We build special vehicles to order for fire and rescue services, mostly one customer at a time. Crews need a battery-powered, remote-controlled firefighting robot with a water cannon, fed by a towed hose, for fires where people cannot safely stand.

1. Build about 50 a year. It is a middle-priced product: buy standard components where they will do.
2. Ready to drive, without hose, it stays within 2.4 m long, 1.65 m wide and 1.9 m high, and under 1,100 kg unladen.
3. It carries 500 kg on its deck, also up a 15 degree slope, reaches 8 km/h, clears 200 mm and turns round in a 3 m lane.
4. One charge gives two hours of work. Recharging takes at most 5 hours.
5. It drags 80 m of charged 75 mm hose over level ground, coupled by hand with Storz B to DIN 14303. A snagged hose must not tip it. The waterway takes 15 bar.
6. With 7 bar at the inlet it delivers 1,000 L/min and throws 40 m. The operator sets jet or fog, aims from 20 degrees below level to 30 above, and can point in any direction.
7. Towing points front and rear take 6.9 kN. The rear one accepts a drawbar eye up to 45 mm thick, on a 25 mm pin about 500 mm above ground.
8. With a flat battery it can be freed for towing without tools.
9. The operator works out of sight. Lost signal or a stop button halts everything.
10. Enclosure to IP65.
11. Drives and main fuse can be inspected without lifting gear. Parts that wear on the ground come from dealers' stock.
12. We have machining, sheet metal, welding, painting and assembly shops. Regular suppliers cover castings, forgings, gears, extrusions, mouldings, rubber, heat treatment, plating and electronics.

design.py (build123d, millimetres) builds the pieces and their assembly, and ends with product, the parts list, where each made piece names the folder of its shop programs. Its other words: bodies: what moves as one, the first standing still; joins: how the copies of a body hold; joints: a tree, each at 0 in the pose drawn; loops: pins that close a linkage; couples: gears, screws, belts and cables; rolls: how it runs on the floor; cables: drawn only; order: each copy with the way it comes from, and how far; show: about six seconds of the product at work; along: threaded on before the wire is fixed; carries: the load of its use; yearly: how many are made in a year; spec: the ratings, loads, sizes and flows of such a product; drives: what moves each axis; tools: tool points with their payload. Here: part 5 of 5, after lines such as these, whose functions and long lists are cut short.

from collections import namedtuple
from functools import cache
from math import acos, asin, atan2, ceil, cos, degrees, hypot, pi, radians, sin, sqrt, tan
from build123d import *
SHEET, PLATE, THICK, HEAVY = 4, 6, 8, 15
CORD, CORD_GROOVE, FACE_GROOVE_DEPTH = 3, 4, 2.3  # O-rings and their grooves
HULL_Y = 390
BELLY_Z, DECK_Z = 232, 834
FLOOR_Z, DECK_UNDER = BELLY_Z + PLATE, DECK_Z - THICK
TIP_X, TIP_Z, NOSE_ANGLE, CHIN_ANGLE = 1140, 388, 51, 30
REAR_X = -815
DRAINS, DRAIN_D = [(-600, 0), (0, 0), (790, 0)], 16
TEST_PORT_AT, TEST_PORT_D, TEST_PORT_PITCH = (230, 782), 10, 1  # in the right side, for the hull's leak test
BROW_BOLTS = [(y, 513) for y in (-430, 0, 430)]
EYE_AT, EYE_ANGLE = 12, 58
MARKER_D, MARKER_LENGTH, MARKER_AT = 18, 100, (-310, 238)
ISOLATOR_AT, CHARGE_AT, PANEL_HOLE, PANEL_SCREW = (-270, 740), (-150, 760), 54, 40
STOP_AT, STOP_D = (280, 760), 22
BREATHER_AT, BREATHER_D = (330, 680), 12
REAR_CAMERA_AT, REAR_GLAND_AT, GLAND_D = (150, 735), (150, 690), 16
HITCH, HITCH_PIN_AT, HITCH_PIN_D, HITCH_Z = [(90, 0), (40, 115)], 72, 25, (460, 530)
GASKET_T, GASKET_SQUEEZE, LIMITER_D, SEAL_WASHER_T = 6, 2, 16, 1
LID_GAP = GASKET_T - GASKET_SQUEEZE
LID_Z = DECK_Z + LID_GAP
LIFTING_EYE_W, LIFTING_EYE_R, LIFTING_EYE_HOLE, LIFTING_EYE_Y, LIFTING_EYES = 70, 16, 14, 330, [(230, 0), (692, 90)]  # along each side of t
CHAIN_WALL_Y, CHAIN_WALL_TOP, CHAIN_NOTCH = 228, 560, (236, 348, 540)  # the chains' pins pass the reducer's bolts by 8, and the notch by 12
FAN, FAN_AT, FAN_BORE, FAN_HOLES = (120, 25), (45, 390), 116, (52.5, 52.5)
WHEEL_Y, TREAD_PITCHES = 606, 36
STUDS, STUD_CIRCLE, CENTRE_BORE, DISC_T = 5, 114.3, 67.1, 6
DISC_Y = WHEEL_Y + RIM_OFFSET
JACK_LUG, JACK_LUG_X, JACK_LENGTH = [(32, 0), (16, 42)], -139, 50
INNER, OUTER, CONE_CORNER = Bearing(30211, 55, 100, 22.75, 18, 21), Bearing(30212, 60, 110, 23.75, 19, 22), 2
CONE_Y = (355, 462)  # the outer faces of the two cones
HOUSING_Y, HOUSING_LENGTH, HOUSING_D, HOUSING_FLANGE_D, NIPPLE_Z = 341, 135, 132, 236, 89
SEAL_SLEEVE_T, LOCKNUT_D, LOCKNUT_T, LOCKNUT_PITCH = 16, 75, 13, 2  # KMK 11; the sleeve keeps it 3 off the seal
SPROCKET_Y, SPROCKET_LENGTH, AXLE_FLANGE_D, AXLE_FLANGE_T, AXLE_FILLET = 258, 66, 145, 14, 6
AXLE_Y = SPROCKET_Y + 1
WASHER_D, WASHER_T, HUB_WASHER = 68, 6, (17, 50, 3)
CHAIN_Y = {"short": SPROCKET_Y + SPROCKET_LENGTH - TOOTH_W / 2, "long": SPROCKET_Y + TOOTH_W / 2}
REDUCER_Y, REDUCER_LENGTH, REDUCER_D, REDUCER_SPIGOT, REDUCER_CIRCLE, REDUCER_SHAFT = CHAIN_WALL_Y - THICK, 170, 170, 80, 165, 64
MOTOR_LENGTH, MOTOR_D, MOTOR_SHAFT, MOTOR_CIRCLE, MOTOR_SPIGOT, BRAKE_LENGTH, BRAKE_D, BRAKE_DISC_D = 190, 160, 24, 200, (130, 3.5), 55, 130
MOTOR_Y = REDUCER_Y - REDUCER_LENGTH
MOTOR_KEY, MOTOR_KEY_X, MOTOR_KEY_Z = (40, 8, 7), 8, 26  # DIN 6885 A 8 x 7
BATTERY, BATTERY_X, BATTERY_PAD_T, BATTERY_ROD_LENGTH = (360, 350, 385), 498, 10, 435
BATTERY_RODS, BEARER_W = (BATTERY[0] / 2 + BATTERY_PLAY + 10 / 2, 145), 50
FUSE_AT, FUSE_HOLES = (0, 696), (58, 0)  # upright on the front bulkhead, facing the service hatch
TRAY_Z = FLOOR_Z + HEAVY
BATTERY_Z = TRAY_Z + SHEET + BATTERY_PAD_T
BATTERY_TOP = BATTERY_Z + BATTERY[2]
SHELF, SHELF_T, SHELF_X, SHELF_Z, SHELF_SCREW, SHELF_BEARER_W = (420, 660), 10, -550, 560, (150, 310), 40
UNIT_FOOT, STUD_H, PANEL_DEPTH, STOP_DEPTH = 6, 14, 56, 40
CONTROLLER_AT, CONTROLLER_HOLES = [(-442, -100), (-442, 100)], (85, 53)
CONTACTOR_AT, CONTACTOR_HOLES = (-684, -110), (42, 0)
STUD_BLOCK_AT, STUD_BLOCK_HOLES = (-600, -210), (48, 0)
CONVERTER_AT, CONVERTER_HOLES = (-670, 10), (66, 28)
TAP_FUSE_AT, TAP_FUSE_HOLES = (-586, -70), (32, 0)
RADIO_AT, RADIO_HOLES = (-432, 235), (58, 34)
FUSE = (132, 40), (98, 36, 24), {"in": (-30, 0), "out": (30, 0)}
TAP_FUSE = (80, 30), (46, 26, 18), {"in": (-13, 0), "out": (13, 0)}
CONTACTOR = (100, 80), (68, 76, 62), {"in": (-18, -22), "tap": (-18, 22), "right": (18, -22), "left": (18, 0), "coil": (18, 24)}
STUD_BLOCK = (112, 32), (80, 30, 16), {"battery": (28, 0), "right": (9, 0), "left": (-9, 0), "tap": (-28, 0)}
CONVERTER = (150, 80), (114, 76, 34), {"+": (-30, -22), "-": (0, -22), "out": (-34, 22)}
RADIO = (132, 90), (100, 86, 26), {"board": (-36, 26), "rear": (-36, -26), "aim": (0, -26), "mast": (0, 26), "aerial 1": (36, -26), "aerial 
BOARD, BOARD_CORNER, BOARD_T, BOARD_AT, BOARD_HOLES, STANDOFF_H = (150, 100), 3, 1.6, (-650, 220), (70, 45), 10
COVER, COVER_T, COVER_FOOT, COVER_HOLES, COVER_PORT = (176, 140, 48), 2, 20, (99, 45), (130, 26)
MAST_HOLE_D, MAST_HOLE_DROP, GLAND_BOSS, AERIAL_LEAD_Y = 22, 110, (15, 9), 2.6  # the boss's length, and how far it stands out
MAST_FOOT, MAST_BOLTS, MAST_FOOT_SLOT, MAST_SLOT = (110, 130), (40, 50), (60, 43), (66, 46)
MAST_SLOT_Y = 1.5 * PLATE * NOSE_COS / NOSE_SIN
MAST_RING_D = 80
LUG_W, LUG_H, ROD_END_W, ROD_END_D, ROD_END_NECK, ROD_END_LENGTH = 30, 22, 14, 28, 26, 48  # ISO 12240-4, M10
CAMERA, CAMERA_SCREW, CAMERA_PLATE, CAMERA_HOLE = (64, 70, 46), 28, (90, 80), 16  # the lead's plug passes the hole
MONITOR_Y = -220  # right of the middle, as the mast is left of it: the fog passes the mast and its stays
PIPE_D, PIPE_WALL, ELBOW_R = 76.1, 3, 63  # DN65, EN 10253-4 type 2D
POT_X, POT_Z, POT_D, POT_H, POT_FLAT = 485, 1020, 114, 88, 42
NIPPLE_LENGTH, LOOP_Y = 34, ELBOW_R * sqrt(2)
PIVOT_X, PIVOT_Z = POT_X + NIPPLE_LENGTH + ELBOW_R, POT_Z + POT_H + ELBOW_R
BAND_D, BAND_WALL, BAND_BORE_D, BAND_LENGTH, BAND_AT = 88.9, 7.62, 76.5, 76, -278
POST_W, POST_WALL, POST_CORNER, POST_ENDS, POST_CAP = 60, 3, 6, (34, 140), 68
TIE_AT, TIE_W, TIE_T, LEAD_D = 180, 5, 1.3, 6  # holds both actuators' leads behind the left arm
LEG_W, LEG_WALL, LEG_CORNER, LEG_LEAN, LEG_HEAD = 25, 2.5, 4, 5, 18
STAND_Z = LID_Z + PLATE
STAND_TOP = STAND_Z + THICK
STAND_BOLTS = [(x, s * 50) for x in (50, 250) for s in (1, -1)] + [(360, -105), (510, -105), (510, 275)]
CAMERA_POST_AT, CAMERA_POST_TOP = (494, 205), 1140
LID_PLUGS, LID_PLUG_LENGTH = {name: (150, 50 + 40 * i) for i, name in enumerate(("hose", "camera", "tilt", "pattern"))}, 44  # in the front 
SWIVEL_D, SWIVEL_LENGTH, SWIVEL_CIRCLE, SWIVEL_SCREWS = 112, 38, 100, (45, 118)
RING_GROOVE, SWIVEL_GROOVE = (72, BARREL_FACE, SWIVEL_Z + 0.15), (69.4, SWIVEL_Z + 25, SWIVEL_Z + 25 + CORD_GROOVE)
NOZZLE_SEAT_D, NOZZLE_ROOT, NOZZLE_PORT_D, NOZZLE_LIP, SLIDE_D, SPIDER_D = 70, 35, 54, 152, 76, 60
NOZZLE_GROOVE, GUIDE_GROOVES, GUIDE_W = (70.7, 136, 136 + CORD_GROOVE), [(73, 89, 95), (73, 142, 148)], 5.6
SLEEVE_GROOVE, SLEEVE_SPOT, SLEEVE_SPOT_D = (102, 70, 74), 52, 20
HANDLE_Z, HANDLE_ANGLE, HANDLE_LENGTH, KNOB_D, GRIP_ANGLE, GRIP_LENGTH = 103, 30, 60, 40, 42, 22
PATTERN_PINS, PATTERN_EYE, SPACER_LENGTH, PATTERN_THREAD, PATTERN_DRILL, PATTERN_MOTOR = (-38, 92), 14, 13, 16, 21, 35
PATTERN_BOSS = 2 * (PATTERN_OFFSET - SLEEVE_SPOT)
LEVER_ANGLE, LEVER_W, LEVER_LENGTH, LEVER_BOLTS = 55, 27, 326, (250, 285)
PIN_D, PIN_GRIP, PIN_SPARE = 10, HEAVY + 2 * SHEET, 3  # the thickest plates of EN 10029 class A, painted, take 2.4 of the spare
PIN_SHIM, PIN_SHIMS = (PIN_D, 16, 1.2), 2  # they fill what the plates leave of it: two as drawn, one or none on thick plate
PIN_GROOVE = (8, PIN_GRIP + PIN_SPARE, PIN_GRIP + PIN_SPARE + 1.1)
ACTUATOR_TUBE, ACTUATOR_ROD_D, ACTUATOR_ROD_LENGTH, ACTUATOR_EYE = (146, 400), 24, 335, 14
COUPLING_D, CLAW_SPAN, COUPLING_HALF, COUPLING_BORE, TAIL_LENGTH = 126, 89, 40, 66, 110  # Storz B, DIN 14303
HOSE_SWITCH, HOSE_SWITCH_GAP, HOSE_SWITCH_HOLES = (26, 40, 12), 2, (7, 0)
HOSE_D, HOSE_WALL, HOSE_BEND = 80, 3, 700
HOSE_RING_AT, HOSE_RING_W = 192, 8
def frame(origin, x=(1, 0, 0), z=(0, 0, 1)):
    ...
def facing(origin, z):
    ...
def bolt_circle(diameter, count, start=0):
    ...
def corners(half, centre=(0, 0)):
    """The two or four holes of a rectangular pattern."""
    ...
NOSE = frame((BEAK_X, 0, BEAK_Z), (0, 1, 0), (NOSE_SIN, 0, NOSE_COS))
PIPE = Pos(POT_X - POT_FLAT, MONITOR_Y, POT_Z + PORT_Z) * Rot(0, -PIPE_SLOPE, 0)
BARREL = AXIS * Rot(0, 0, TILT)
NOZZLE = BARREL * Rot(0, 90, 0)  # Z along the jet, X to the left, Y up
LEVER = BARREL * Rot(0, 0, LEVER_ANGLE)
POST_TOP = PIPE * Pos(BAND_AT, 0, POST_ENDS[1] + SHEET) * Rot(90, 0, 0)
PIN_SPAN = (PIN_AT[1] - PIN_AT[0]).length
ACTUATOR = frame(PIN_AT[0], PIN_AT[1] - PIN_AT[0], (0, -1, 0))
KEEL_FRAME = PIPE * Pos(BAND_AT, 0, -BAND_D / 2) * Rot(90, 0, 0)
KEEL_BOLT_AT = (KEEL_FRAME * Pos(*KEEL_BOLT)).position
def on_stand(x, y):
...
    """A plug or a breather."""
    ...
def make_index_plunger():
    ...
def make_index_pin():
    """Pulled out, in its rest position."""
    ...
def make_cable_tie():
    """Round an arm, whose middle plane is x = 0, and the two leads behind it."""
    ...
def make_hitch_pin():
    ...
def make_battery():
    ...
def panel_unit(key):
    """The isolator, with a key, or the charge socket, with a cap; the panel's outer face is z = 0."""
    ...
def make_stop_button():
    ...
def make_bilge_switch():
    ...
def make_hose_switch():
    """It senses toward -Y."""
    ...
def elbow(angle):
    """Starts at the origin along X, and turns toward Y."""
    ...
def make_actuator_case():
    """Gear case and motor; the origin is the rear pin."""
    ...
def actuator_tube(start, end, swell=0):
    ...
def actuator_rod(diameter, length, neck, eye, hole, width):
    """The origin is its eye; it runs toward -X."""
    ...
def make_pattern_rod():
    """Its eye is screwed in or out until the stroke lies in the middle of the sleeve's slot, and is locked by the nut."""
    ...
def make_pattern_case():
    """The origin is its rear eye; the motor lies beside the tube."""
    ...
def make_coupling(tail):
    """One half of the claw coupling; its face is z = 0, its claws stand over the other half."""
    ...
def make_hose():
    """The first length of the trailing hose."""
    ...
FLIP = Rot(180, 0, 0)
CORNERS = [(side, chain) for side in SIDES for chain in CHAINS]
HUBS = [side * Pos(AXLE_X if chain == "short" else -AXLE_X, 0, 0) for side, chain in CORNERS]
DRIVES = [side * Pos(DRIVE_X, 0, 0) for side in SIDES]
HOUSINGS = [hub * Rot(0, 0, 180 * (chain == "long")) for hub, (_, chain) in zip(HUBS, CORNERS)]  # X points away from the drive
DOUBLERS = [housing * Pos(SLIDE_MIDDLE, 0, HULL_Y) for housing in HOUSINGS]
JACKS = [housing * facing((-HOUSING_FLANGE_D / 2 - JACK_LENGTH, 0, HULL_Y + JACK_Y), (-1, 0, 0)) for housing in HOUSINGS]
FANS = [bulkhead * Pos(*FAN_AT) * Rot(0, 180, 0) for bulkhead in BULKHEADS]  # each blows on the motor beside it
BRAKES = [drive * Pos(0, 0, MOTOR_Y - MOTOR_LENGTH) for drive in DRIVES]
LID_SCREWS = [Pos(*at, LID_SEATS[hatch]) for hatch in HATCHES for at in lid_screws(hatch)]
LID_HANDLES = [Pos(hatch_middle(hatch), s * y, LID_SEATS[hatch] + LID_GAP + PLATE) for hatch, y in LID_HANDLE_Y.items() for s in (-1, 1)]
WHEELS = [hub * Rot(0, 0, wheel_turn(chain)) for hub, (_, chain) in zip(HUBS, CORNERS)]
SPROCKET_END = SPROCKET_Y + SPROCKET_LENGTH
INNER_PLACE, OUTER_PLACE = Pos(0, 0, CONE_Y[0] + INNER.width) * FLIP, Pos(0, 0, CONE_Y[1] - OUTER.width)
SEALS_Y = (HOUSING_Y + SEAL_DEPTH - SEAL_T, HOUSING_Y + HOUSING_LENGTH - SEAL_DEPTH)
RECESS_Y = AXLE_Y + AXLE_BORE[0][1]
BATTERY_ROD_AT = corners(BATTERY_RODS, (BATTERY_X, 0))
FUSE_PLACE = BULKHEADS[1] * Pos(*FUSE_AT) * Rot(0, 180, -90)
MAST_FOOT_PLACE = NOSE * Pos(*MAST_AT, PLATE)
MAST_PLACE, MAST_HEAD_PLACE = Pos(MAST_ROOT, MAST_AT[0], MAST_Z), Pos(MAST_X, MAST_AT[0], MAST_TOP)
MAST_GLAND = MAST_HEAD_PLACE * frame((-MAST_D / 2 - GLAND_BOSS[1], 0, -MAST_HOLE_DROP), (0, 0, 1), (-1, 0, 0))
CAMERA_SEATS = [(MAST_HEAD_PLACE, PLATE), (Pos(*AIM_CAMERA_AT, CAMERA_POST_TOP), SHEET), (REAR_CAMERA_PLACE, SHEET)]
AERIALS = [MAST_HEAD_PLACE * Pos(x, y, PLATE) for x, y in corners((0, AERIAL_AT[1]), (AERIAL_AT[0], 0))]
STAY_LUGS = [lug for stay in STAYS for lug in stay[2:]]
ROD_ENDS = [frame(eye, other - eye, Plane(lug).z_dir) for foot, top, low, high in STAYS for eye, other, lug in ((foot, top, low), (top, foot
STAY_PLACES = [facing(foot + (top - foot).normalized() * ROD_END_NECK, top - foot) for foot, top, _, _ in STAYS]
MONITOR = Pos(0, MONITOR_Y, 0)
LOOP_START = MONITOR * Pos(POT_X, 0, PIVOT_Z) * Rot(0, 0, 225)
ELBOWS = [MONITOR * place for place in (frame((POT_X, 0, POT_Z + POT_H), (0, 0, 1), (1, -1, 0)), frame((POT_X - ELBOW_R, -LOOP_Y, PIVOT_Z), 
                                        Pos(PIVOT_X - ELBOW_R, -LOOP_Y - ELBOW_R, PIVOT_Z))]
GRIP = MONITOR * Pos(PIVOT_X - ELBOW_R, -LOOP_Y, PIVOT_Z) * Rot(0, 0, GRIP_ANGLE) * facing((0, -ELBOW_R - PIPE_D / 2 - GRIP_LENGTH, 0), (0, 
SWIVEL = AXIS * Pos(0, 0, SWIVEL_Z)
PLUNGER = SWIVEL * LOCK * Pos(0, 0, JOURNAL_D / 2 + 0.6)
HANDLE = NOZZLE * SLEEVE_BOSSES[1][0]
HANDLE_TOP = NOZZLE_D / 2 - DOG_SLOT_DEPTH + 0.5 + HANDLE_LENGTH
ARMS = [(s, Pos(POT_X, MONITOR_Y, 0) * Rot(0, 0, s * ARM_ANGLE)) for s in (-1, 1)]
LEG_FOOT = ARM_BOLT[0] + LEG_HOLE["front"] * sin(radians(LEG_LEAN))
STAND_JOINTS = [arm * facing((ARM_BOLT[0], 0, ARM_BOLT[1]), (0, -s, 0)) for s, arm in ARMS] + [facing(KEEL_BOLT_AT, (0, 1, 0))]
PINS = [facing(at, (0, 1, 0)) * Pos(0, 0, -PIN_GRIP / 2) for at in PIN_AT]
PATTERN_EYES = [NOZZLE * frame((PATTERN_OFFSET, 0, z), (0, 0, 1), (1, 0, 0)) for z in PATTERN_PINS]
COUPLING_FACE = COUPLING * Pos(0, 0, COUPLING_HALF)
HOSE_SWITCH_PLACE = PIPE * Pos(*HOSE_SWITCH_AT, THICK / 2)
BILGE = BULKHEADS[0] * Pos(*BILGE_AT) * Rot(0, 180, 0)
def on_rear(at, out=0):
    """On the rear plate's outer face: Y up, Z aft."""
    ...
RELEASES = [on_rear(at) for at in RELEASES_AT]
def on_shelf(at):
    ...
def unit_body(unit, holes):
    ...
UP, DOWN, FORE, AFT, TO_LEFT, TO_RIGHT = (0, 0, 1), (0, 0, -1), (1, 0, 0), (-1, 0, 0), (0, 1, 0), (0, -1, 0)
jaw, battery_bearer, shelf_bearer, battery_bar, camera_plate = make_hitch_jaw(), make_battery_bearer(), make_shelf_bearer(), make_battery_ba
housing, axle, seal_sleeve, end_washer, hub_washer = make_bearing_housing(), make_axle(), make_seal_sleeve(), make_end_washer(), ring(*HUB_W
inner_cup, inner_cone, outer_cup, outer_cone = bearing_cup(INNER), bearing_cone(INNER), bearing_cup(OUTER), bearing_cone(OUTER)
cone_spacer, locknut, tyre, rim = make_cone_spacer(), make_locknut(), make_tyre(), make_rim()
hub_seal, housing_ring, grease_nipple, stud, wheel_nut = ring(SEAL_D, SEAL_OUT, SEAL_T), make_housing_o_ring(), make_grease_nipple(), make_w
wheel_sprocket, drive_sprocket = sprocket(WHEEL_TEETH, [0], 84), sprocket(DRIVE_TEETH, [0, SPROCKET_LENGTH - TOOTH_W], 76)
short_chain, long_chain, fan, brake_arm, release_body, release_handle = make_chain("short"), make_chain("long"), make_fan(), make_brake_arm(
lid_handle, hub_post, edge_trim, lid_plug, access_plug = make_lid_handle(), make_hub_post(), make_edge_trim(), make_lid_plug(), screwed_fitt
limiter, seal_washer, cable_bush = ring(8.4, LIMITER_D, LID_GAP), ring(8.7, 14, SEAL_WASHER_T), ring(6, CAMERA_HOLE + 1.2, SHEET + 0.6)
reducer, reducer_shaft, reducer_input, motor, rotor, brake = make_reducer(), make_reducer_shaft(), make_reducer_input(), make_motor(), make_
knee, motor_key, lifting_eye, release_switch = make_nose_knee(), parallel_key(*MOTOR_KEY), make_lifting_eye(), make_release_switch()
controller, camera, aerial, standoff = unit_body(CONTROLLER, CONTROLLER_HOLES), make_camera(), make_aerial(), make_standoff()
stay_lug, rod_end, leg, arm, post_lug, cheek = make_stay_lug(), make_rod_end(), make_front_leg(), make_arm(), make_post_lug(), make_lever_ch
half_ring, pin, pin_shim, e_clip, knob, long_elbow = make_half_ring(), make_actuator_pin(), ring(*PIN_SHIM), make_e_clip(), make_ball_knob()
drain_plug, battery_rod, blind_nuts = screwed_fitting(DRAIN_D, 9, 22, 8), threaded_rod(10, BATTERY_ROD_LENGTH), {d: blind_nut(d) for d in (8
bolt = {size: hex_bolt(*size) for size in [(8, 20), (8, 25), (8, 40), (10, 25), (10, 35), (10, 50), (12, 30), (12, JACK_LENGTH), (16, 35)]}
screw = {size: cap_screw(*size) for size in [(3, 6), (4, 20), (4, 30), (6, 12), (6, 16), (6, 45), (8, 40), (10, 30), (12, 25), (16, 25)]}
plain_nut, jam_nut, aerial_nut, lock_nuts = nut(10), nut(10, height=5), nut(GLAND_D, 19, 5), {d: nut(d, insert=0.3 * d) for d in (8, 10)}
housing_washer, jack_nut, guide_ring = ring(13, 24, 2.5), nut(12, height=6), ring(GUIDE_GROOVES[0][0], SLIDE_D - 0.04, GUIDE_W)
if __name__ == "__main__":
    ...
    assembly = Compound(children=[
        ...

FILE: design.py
        NOSE * Pos(0, EYE_AT, PLATE) * Rot(180 - NOSE_ANGLE - EYE_ANGLE, 0, 0) * make_tow_eye(),  # Tow eye-1
        Pos((NOSE * Pos(*MARKER_AT, PLATE)).position) * make_marker_rod(),  # Marker rod-1
        *[Pos(REAR_X - PLATE, 0, z) * Rot(0, 0, 90) * jaw for z in HITCH_Z],  # Hitch jaw
        Pos(REAR_X - PLATE - HITCH_PIN_AT, 0, HITCH_Z[1] + HEAVY) * make_hitch_pin(),  # Hitch pin-1
        *[Pos(x, y, BELLY_Z) * FLIP * drain_plug for x, y in DRAINS],  # Drain plug
        facing((TEST_PORT_AT[0], -HULL_Y, TEST_PORT_AT[1]), TO_RIGHT) * screwed_fitting(TEST_PORT_D, 8, 17, 6),  # Test plug-1
        on_rear(BREATHER_AT) * screwed_fitting(BREATHER_D, 10, 17, 12),  # Breather-1

        *[place * Pos(0, 0, HOUSING_Y) * housing for place in HOUSINGS],  # Bearing housing
        *[place * facing((HOUSING_D / 2, 0, HOUSING_Y + NIPPLE_Z), (1, 0, 0)) * grease_nipple for place in HOUSINGS],  # Grease nipple
        *[place * Pos(0, 0, HEAVY - FACE_GROOVE_DEPTH / 2) * housing_ring for place in DOUBLERS],  # Housing O-ring
        *[place * Pos(x, y, 2 * HEAVY) * housing_washer for place in DOUBLERS for x, y in HUB_BOLT_AT],  # Housing washer
        *[place * Pos(x, y, 2 * HEAVY + 2.5) * bolt[12, 30] for place in DOUBLERS for x, y in HUB_BOLT_AT],  # Housing bolt
        *[place * bolt[12, JACK_LENGTH] for place in JACKS],  # Jack screw
        *[place * facing((JACK_LUG_X, 0, HULL_Y + JACK_Y), (-1, 0, 0)) * jack_nut for place in HOUSINGS],  # Jack nut

        *[place * OUTER_PLACE * outer_cup for place in HUBS],  # Bearing cup
        *[place * OUTER_PLACE * outer_cone for place in WHEELS],  # Bearing cone
        *[place * INNER_PLACE * inner_cup for place in HUBS],  # Inner cup
        *[place * INNER_PLACE * inner_cone for place in WHEELS],  # Inner cone
        *[place * Pos(0, 0, CONE_Y[0] + INNER.cone) * cone_spacer for place in WHEELS],  # Cone spacer
        *[place * Pos(0, 0, y) * hub_seal for place in HUBS for y in SEALS_Y],  # Hub seal
        *[place * Pos(0, 0, AXLE_Y) * axle for place in WHEELS],  # Axle
        *[place * Pos(0, 0, CONE_Y[0] - SEAL_SLEEVE_T) * seal_sleeve for place in WHEELS],  # Seal sleeve
        *[place * Pos(0, 0, CONE_Y[0] - SEAL_SLEEVE_T - LOCKNUT_T) * locknut for place in WHEELS],  # Locknut
        *[place * (Pos(0, 0, SPROCKET_END) * FLIP if chain == "short" else Pos(0, 0, SPROCKET_Y)) * wheel_sprocket for place, (_, chain) in zip(WHEELS, CORNERS)],  # Wheel sprocket
        *[place * Pos(0, 0, SPROCKET_Y - WASHER_T) * end_washer for place in WHEELS],  # End washer
        *[place * Pos(0, 0, SPROCKET_Y - WASHER_T) * FLIP * bolt[16, 35] for place in WHEELS],  # Sprocket bolt
        *[place * Pos(0, 0, RECESS_Y) * hub_washer for place in WHEELS],  # Hub washer
        *[place * Pos(0, 0, RECESS_Y + HUB_WASHER[2]) * screw[16, 25] for place in WHEELS],  # Hub screw
        *[place * Pos(x, y, DISC_Y - AXLE_FLANGE_T) * FLIP * stud for place in WHEELS for x, y in bolt_circle(STUD_CIRCLE, STUDS)],  # Wheel stud
        *[place * Pos(x, y, DISC_Y + DISC_T) * wheel_nut for place in WHEELS for x, y in bolt_circle(STUD_CIRCLE, STUDS)],  # Wheel nut
        *[place * Pos(0, 0, WHEEL_Y) * rim for place in WHEELS],  # Rim
        *[place * Pos(0, 0, WHEEL_Y) * tyre for place in WHEELS],  # Tyre

        *[place * Pos(0, 0, REDUCER_Y) * reducer for place in DRIVES],  # Reducer
        *[place * Pos(0, 0, REDUCER_Y) * reducer_shaft for place in DRIVES],  # Reducer shaft
        *[place * Pos(0, 0, REDUCER_Y) * reducer_input for place in DRIVES],  # Reducer input
        *[place * Pos(x, y, CHAIN_WALL_Y) * screw[12, 25] for place in DRIVES for x, y in REDUCER_BOLT_AT],  # Reducer bolt
        *[place * Pos(x, y, HULL_Y) * access_plug for place in DRIVES for x, y in REDUCER_BOLT_AT],  # Access plug
        *[place * Pos(0, 0, MOTOR_Y) * motor for place in DRIVES],  # Motor
        *[place * Pos(0, 0, MOTOR_Y) * rotor for place in DRIVES],  # Motor rotor
        *[place * Pos(MOTOR_KEY_X, 0, MOTOR_Y + MOTOR_KEY_Z) * motor_key for place in DRIVES],  # Motor key
        *[place * brake for place in BRAKES],  # Brake
        *[place * brake_arm for place in BRAKES],  # Brake arm
        *[place * release_switch for place in BRAKES],  # Release switch
        *[place * release_body for place in RELEASES],  # Release body
        *[place * release_handle for place in RELEASES],  # Release handle
        *[place * Pos(x, y, MOTOR_Y - 14) * FLIP * screw[10, 30] for place in DRIVES for x, y in bolt_circle(MOTOR_CIRCLE, 4, 45)],  # Motor screw
        *[place * Pos(0, 0, SPROCKET_Y) * drive_sprocket for place in DRIVES],  # Drive sprocket
        *[place * Pos(0, 0, SPROCKET_END) * end_washer for place in DRIVES],  # End washer
        *[place * Pos(0, 0, SPROCKET_END + WASHER_T) * bolt[16, 35] for place in DRIVES],  # Sprocket bolt
        *[place * Pos(0, 0, CHAIN_Y["short"]) * short_chain for place in DRIVES],  # Short chain
        *[place * Pos(0, 0, CHAIN_Y["long"]) * Rot(0, 180, 0) * long_chain for place in DRIVES],  # Long chain
        *[place * fan for place in FANS],  # Fan
        *[place * Pos(x, y, FAN[1]) * screw[4, 30] for place in FANS for x, y in corners(FAN_HOLES)],  # Fan screw

        Pos(BATTERY_X, 0, TRAY_Z) * make_battery_tray(),  # Battery tray-1
        Pos(BATTERY_X, 0, TRAY_Z + SHEET) * make_battery_pad(),  # Battery pad-1
        Pos(BATTERY_X, 0, BATTERY_Z) * make_battery(),  # Battery-1
        *[Pos(BATTERY_X, s * BATTERY_RODS[1], BATTERY_TOP) * battery_bar for s in (-1, 1)],  # Battery bar
        *[Pos(x, y, FLOOR_Z + 1 + BATTERY_ROD_LENGTH) * battery_rod for x, y in BATTERY_ROD_AT],  # Battery rod
        *[Pos(x, y, TRAY_Z + SHEET) * plain_nut for x, y in BATTERY_ROD_AT],  # Tray nut
        *[Pos(x, y, BATTERY_TOP + THICK) * lock_nuts[10] for x, y in BATTERY_ROD_AT],  # Battery nut
        FUSE_PLACE * unit_body(FUSE, FUSE_HOLES),  # Main fuse-1
        *[FUSE_PLACE * Pos(x, y, UNIT_FOOT) * screw[6, 12] for x, y in corners(FUSE_HOLES)],  # Fuse screw
        Pos(0, 0, SHELF_Z) * make_shelf(),  # Shelf-1
        *[on_shelf(at) * bolt[8, 20] for at in corners(SHELF_SCREW, (SHELF_X, 0))],  # Shelf bolt
        *[on_shelf(at) * controller for at in CONTROLLER_AT],  # Motor controller
        on_shelf(CONTACTOR_AT) * unit_body(CONTACTOR, CONTACTOR_HOLES),  # Contactor-1
        on_shelf(STUD_BLOCK_AT) * unit_body(STUD_BLOCK, STUD_BLOCK_HOLES),  # Stud block-1
        on_shelf(TAP_FUSE_AT) * unit_body(TAP_FUSE, TAP_FUSE_HOLES),  # Tap fuse-1
        on_shelf(CONVERTER_AT) * unit_body(CONVERTER, CONVERTER_HOLES),  # Converter-1
        on_shelf(RADIO_AT) * unit_body(RADIO, RADIO_HOLES),  # Radio-1
        *[on_shelf(at) * Pos(0, 0, UNIT_FOOT) * screw[6, 16] for at in SHELF_UNIT_SCREWS],  # Unit screw
        *[on_shelf(at) * standoff for at in BOARD_SCREWS],  # Standoff
        on_shelf(BOARD_AT) * Pos(0, 0, STANDOFF_H) * make_control_board(),  # Control board-1
        *[on_shelf(at) * Pos(0, 0, STANDOFF_H + BOARD_T) * screw[3, 6] for at in BOARD_SCREWS],  # Board screw
        on_shelf(BOARD_AT) * Pos(0, 0, COVER[2]) * FLIP * make_board_cover(),  # Board cover-1
        *[on_shelf(at) * Pos(0, 0, COVER_T) * screw[6, 12] for at in COVER_SCREWS],  # Cover screw
        on_rear(ISOLATOR_AT) * panel_unit(key=True),  # Isolator-1
        on_rear(CHARGE_AT) * panel_unit(key=False),  # Charge socket-1
        *[on_rear(at, 6) * screw[6, 12] for at in PANEL_SCREWS],  # Panel screw
        on_rear(STOP_AT) * make_stop_button(),  # Stop button-1
        on_rear(STOP_AT, -PLATE) * FLIP * nut(STOP_D, 27, 5),  # Stop button nut-1
        BILGE * make_bilge_switch(),  # Bilge switch-1
        BILGE * Pos(0, 0, 4) * bolt[8, 20],  # Bilge bolt-1
        BILGE * Pos(0, 0, -SHEET) * FLIP * lock_nuts[8],  # Bilge nut-1

        Pos(0, 0, DECK_Z - GASKET_SQUEEZE / 2) * make_front_gasket(),  # Front gasket-1
        Pos(0, 0, DECK_Z - GASKET_SQUEEZE / 2) * make_rear_gasket(),  # Rear gasket-1
        Pos(0, 0, STAND_Z - GASKET_SQUEEZE / 2) * make_service_gasket(),  # Service gasket-1
        Pos(0, 0, LID_Z) * make_front_lid(),  # Front lid-1
        Pos(0, 0, LID_Z) * make_rear_lid(),  # Rear lid-1
        Pos(0, 0, STAND_Z + LID_GAP) * make_service_lid(),  # Service lid-1
        *[place * lid_handle for place in LID_HANDLES],  # Lid handle
        *[Pos(x, s * LIFTING_EYE_Y, STAND_Z) * Rot(90, turn, 0) * Pos(0, 0, -THICK / 2) * lifting_eye for x, turn in LIFTING_EYES for s in (-1, 1)],  # Lifting eye
        *[place * limiter for place in LID_SCREWS],  # Gasket limiter
        *[place * Pos(0, 0, LID_GAP + PLATE) * seal_washer for place in LID_SCREWS],  # Sealing washer
        *[place * Pos(0, 0, LID_GAP + PLATE + SEAL_WASHER_T) * bolt[8, 20] for place in LID_SCREWS],  # Lid bolt
        *[Pos(*on_stand(*at), LID_Z) * FLIP * blind_nuts[12] for at in STAND_BOLTS],  # Stand nut
        Pos(*LID_PLUGS["hose"], STAND_Z) * lid_plug,  # Lid plug A-1
        Pos(*LID_PLUGS["camera"], STAND_Z) * lid_plug,  # Lid plug Y-1
        Pos(*LID_PLUGS["tilt"], STAND_Z) * lid_plug,  # Lid plug T-1
        Pos(*LID_PLUGS["pattern"], STAND_Z) * lid_plug,  # Lid plug B-1
        on_rear(REAR_GLAND_AT) * gland(8),  # Gland-1

        NOSE * Pos(0, 0, PLATE) * make_brow(),  # Brow-1
        *[NOSE * Pos(x, y, 2 * PLATE) * bolt[10, 25] for x, y in BROW_BOLTS],  # Brow bolt
        *[NOSE * Pos(x, y, 0) * FLIP * blind_nuts[10] for x, y in BROW_BOLTS],  # Brow nut
        MAST_FOOT_PLACE * make_mast_foot(),  # Mast foot-1
        MAST_FOOT_PLACE * Pos(0, MAST_SLOT_Y, FACE_GROOVE_DEPTH / 2) * o_ring(MAST_RING_D),  # Mast O-ring-1
        MAST_PLACE * make_mast_socket(),  # Mast socket-1
        MAST_PLACE * make_mast(),  # Mast-1
        MAST_HEAD_PLACE * make_mast_head(),  # Mast head-1
        MAST_GLAND * Pos(0, 0, -GLAND_BOSS[0]) * ring(GLAND_D, MAST_HOLE_D - 0.2, GLAND_BOSS[0]),  # Gland boss-1
        MAST_GLAND * gland(4.1, corners((0, AERIAL_LEAD_Y))),  # Mast gland-1
        *[MAST_FOOT_PLACE * Pos(x, y, PLATE) * bolt[8, 25] for x, y in corners(MAST_BOLTS)],  # Mast bolt
        *[MAST_FOOT_PLACE * Pos(x, y, -PLATE) * FLIP * blind_nuts[8] for x, y in corners(MAST_BOLTS)],  # Mast nut
        *[place * Pos(0, 0, -PLATE / 2) * stay_lug for place in STAY_LUGS],  # Stay lug
        STAY_PLACES[0] * make_long_stay(),  # Long stay-1
        STAY_PLACES[1] * make_short_stay(),  # Short stay-1
        *[place * rod_end for place in ROD_ENDS],  # Rod end
        *[place * facing((ROD_END_NECK, 0, 0), (-1, 0, 0)) * jam_nut for place in ROD_ENDS],  # Jam nut
        *[place * Pos(0, 0, PLATE / 2 + ROD_END_W) * bolt[10, 35] for place in STAY_LUGS],  # Stay bolt
        *[place * Pos(0, 0, -PLATE / 2) * FLIP * lock_nuts[10] for place in STAY_LUGS],  # Stay nut
        *[place * camera_plate for place, _ in CAMERA_SEATS[1:]],  # Camera plate
        *[place * Pos(0, 0, t) * camera for place, t in CAMERA_SEATS],  # Camera
        *[place * Pos(x, y, 0) * FLIP * screw[6, 16] for place, _ in CAMERA_SEATS for x, y in corners((0, CAMERA_SCREW))],  # Camera screw
        *[place * aerial for place in AERIALS],  # Aerial
        *[place * Pos(0, 0, -PLATE) * FLIP * aerial_nut for place in AERIALS],  # Aerial nut
        *[place * Pos(0, 0, t - SHEET) * cable_bush for place, t in CAMERA_SEATS],  # Cable bush

        Pos(*on_stand(0, 0), STAND_Z) * make_stand_base(),  # Stand base-1
        *[Pos(*on_stand(*at), STAND_TOP) * bolt[12, 30] for at in STAND_BOLTS],  # Stand bolt
        *[place * Pos(LEG_FOOT, -s * (THICK + LEG_W) / 2, STAND_TOP) * Rot(0, -LEG_LEAN, 0) * leg for s, place in ARMS],  # Front leg
        Pos(KEEL_BOLT_AT.X, MONITOR_Y + 1.5 * THICK, STAND_TOP) * Plane.XZ.location * make_rear_leg(),  # Rear leg-1
        Pos(*on_stand(*CAMERA_POST_AT), STAND_TOP) * make_camera_post(),  # Camera post-1
        *[place * Pos(0, 0, -THICK / 2) * FLIP * bolt[10, 50] for place in STAND_JOINTS[:2]],  # Leg bolt
        STAND_JOINTS[2] * Pos(0, 0, -THICK / 2) * FLIP * bolt[10, 35],  # Keel bolt-1
        *[place * Pos(0, 0, THICK / 2 + leg_t) * lock_nuts[10] for place, leg_t in zip(STAND_JOINTS, (LEG_W, LEG_W, THICK))],  # Leg nut
        Pos(POT_X, MONITOR_Y, POT_Z) * make_pot(),  # Pot-1
        *[place * Pos(0, THICK / 2, POT_Z) * Plane.XZ.location * arm for _, place in ARMS],  # Arm
        ARMS[1][1] * frame((TIE_AT, 0, POT_Z), (0, 1, 0), (1, 0, 0)) * make_cable_tie(),  # Cable tie-1
        PIPE * make_feed_pipe(),  # Feed pipe-1
        PIPE * Pos(0, 0, -THICK / 2) * make_switch_lug(),  # Switch lug-1
        HOSE_SWITCH_PLACE * make_hose_switch(),  # Hose switch-1
        *[HOSE_SWITCH_PLACE * Pos(x, y, HOSE_SWITCH[2]) * screw[4, 20] for x, y in corners(HOSE_SWITCH_HOLES)],  # Switch screw
        PIPE * facing((BAND_AT, 0, 0), (1, 0, 0)) * make_pipe_band(),  # Pipe band-1
        KEEL_FRAME * Pos(0, 0, -THICK / 2) * make_keel(),  # Keel-1
        PIPE * Pos(BAND_AT, 0, 0) * make_actuator_post(),  # Actuator post-1
        PIPE * Pos(BAND_AT, 0, POST_ENDS[1]) * make_post_cap(),  # Post cap-1
        *[POST_TOP * Pos(0, 0, z) * post_lug for z in (HEAVY / 2, -HEAVY / 2 - SHEET)],  # Post lug
        *[place * long_elbow for place in ELBOWS],  # Elbow
        LOOP_START * Pos(ELBOW_R, 0, 0) * elbow(45),  # Half elbow-1
        MONITOR * facing((POT_X, -LOOP_Y - ELBOW_R, PIVOT_Z), (1, 0, 0)) * make_nipple(),  # Nipple-1
        GRIP * threaded_rod(10, GRIP_LENGTH),  # Grip stud-1
        SWIVEL * make_swivel_housing(),  # Swivel housing-1
        SWIVEL * make_swivel_bush(),  # Swivel bush-1
        *[SWIVEL * place * half_ring for place in (Pos(0, 0, -THICK), FLIP)],  # Half ring
        *[SWIVEL * Pos(x, y, SWIVEL_LENGTH) * screw[6, 45] for x, y in swivel_screws()],  # Swivel screw
        PLUNGER * make_index_plunger(),  # Index plunger-1
        PLUNGER * make_index_pin(),  # Index pin-1

        BARREL * make_barrel(),  # Barrel-1
        BARREL * Pos(0, 0, SWIVEL_GROOVE[1] + CORD_GROOVE / 2) * o_ring(69),  # Swivel O-ring-1
        NOZZLE * make_nozzle(),  # Nozzle-1
        NOZZLE * Pos(0, 0, NOZZLE_ROOT) * Rot(0, 0, 180) * make_spider(),  # Spider-1
        NOZZLE * make_baffle(),  # Baffle-1
        NOZZLE * Pos(0, 0, NOZZLE_GROOVE[1] + CORD_GROOVE / 2) * o_ring(70),  # Nozzle O-ring-1
        *[NOZZLE * Pos(0, 0, (start + end - GUIDE_W) / 2) * guide_ring for _, start, end in GUIDE_GROOVES],  # Guide ring
        NOZZLE * make_sleeve(),  # Sleeve-1
        HANDLE * Pos(0, 0, HANDLE_TOP) * make_handle_stud(),  # Handle stud-1
        HANDLE * Pos(0, 0, SLEEVE_SPOT) * plain_nut,  # Handle nut-1
        *[place * Pos(0, 0, -15) * knob for place in (GRIP, HANDLE * Pos(0, 0, HANDLE_TOP))],  # Ball knob
        LEVER * Pos(0, 0, -HEAVY / 2) * make_lever(),  # Lever-1
        *[LEVER * Pos(0, 0, z) * cheek for z in (HEAVY / 2, -HEAVY / 2 - SHEET)],  # Lever cheek
        *[LEVER * Pos(x, 0, PIN_GRIP / 2) * bolt[8, 40] for x in LEVER_BOLTS],  # Lever bolt
        *[LEVER * Pos(x, 0, -PIN_GRIP / 2) * FLIP * lock_nuts[8] for x in LEVER_BOLTS],  # Lever nut
        ACTUATOR * make_actuator_case(),  # Tilt actuator-1
        ACTUATOR * actuator_tube(ACTUATOR_TUBE[0], ACTUATOR_TUBE[1] - 4),  # Actuator tube-1
        ACTUATOR * actuator_tube(ACTUATOR_TUBE[1] - 4, ACTUATOR_TUBE[1], swell=1),  # Actuator cap-1
        ACTUATOR * Pos(PIN_SPAN, 0, 0) * actuator_rod(ACTUATOR_ROD_D, ACTUATOR_ROD_LENGTH, 16, 11, PIN_D, ACTUATOR_EYE),  # Actuator rod-1
        *[place * pin for place in PINS],  # Actuator pin
        *[place * Pos(0, 0, PIN_GRIP + k * PIN_SHIM[2]) * pin_shim for place in PINS for k in range(PIN_SHIMS)],  # Pin shim
        *[place * Pos(0, 0, PIN_GROOVE[1] + 0.05) * e_clip for place in PINS],  # Pin clip
        PATTERN_EYES[0] * make_pattern_case(),  # Pattern actuator-1
        PATTERN_EYES[1] * make_pattern_rod(),  # Pattern rod-1
        PATTERN_EYES[0] * Pos(0, 0, -PATTERN_EYE / 2 - SPACER_LENGTH) * make_spacer(),  # Spacer-1
        PATTERN_EYES[0] * Pos(0, 0, PATTERN_EYE / 2) * screw[8, 40],  # Pattern screw-1
        PATTERN_EYES[1] * Pos(0, 0, PATTERN_BOSS / 2) * make_wing_screw(),  # Wing screw-1

        COUPLING_FACE * FLIP * make_coupling(0),  # Inlet coupling-1
        COUPLING_FACE * Rot(0, 0, 90) * make_coupling(TAIL_LENGTH),  # Hose coupling-1
        Pos(hose_corners()[0]) * make_hose(),  # Hose-1
        COUPLING_FACE * Pos(0, 0, COUPLING_HALF) * ring(HOSE_D, HOSE_D + 6, TAIL_LENGTH),  # Hose binding-1
        COUPLING_FACE * Pos(0, 0, COUPLING_HALF + HOSE_RING_AT - HOSE_RING_W) * ring(HOSE_D, HOSE_D + 5, HOSE_RING_W),  # Hose ring-1
        on_rear((0, 0)) * make_hose_bracket(),  # Hose bracket-1
        on_rear((0, SADDLE_Z), HEAVY / 2) * make_hose_saddle(),  # Hose saddle-1
    ])
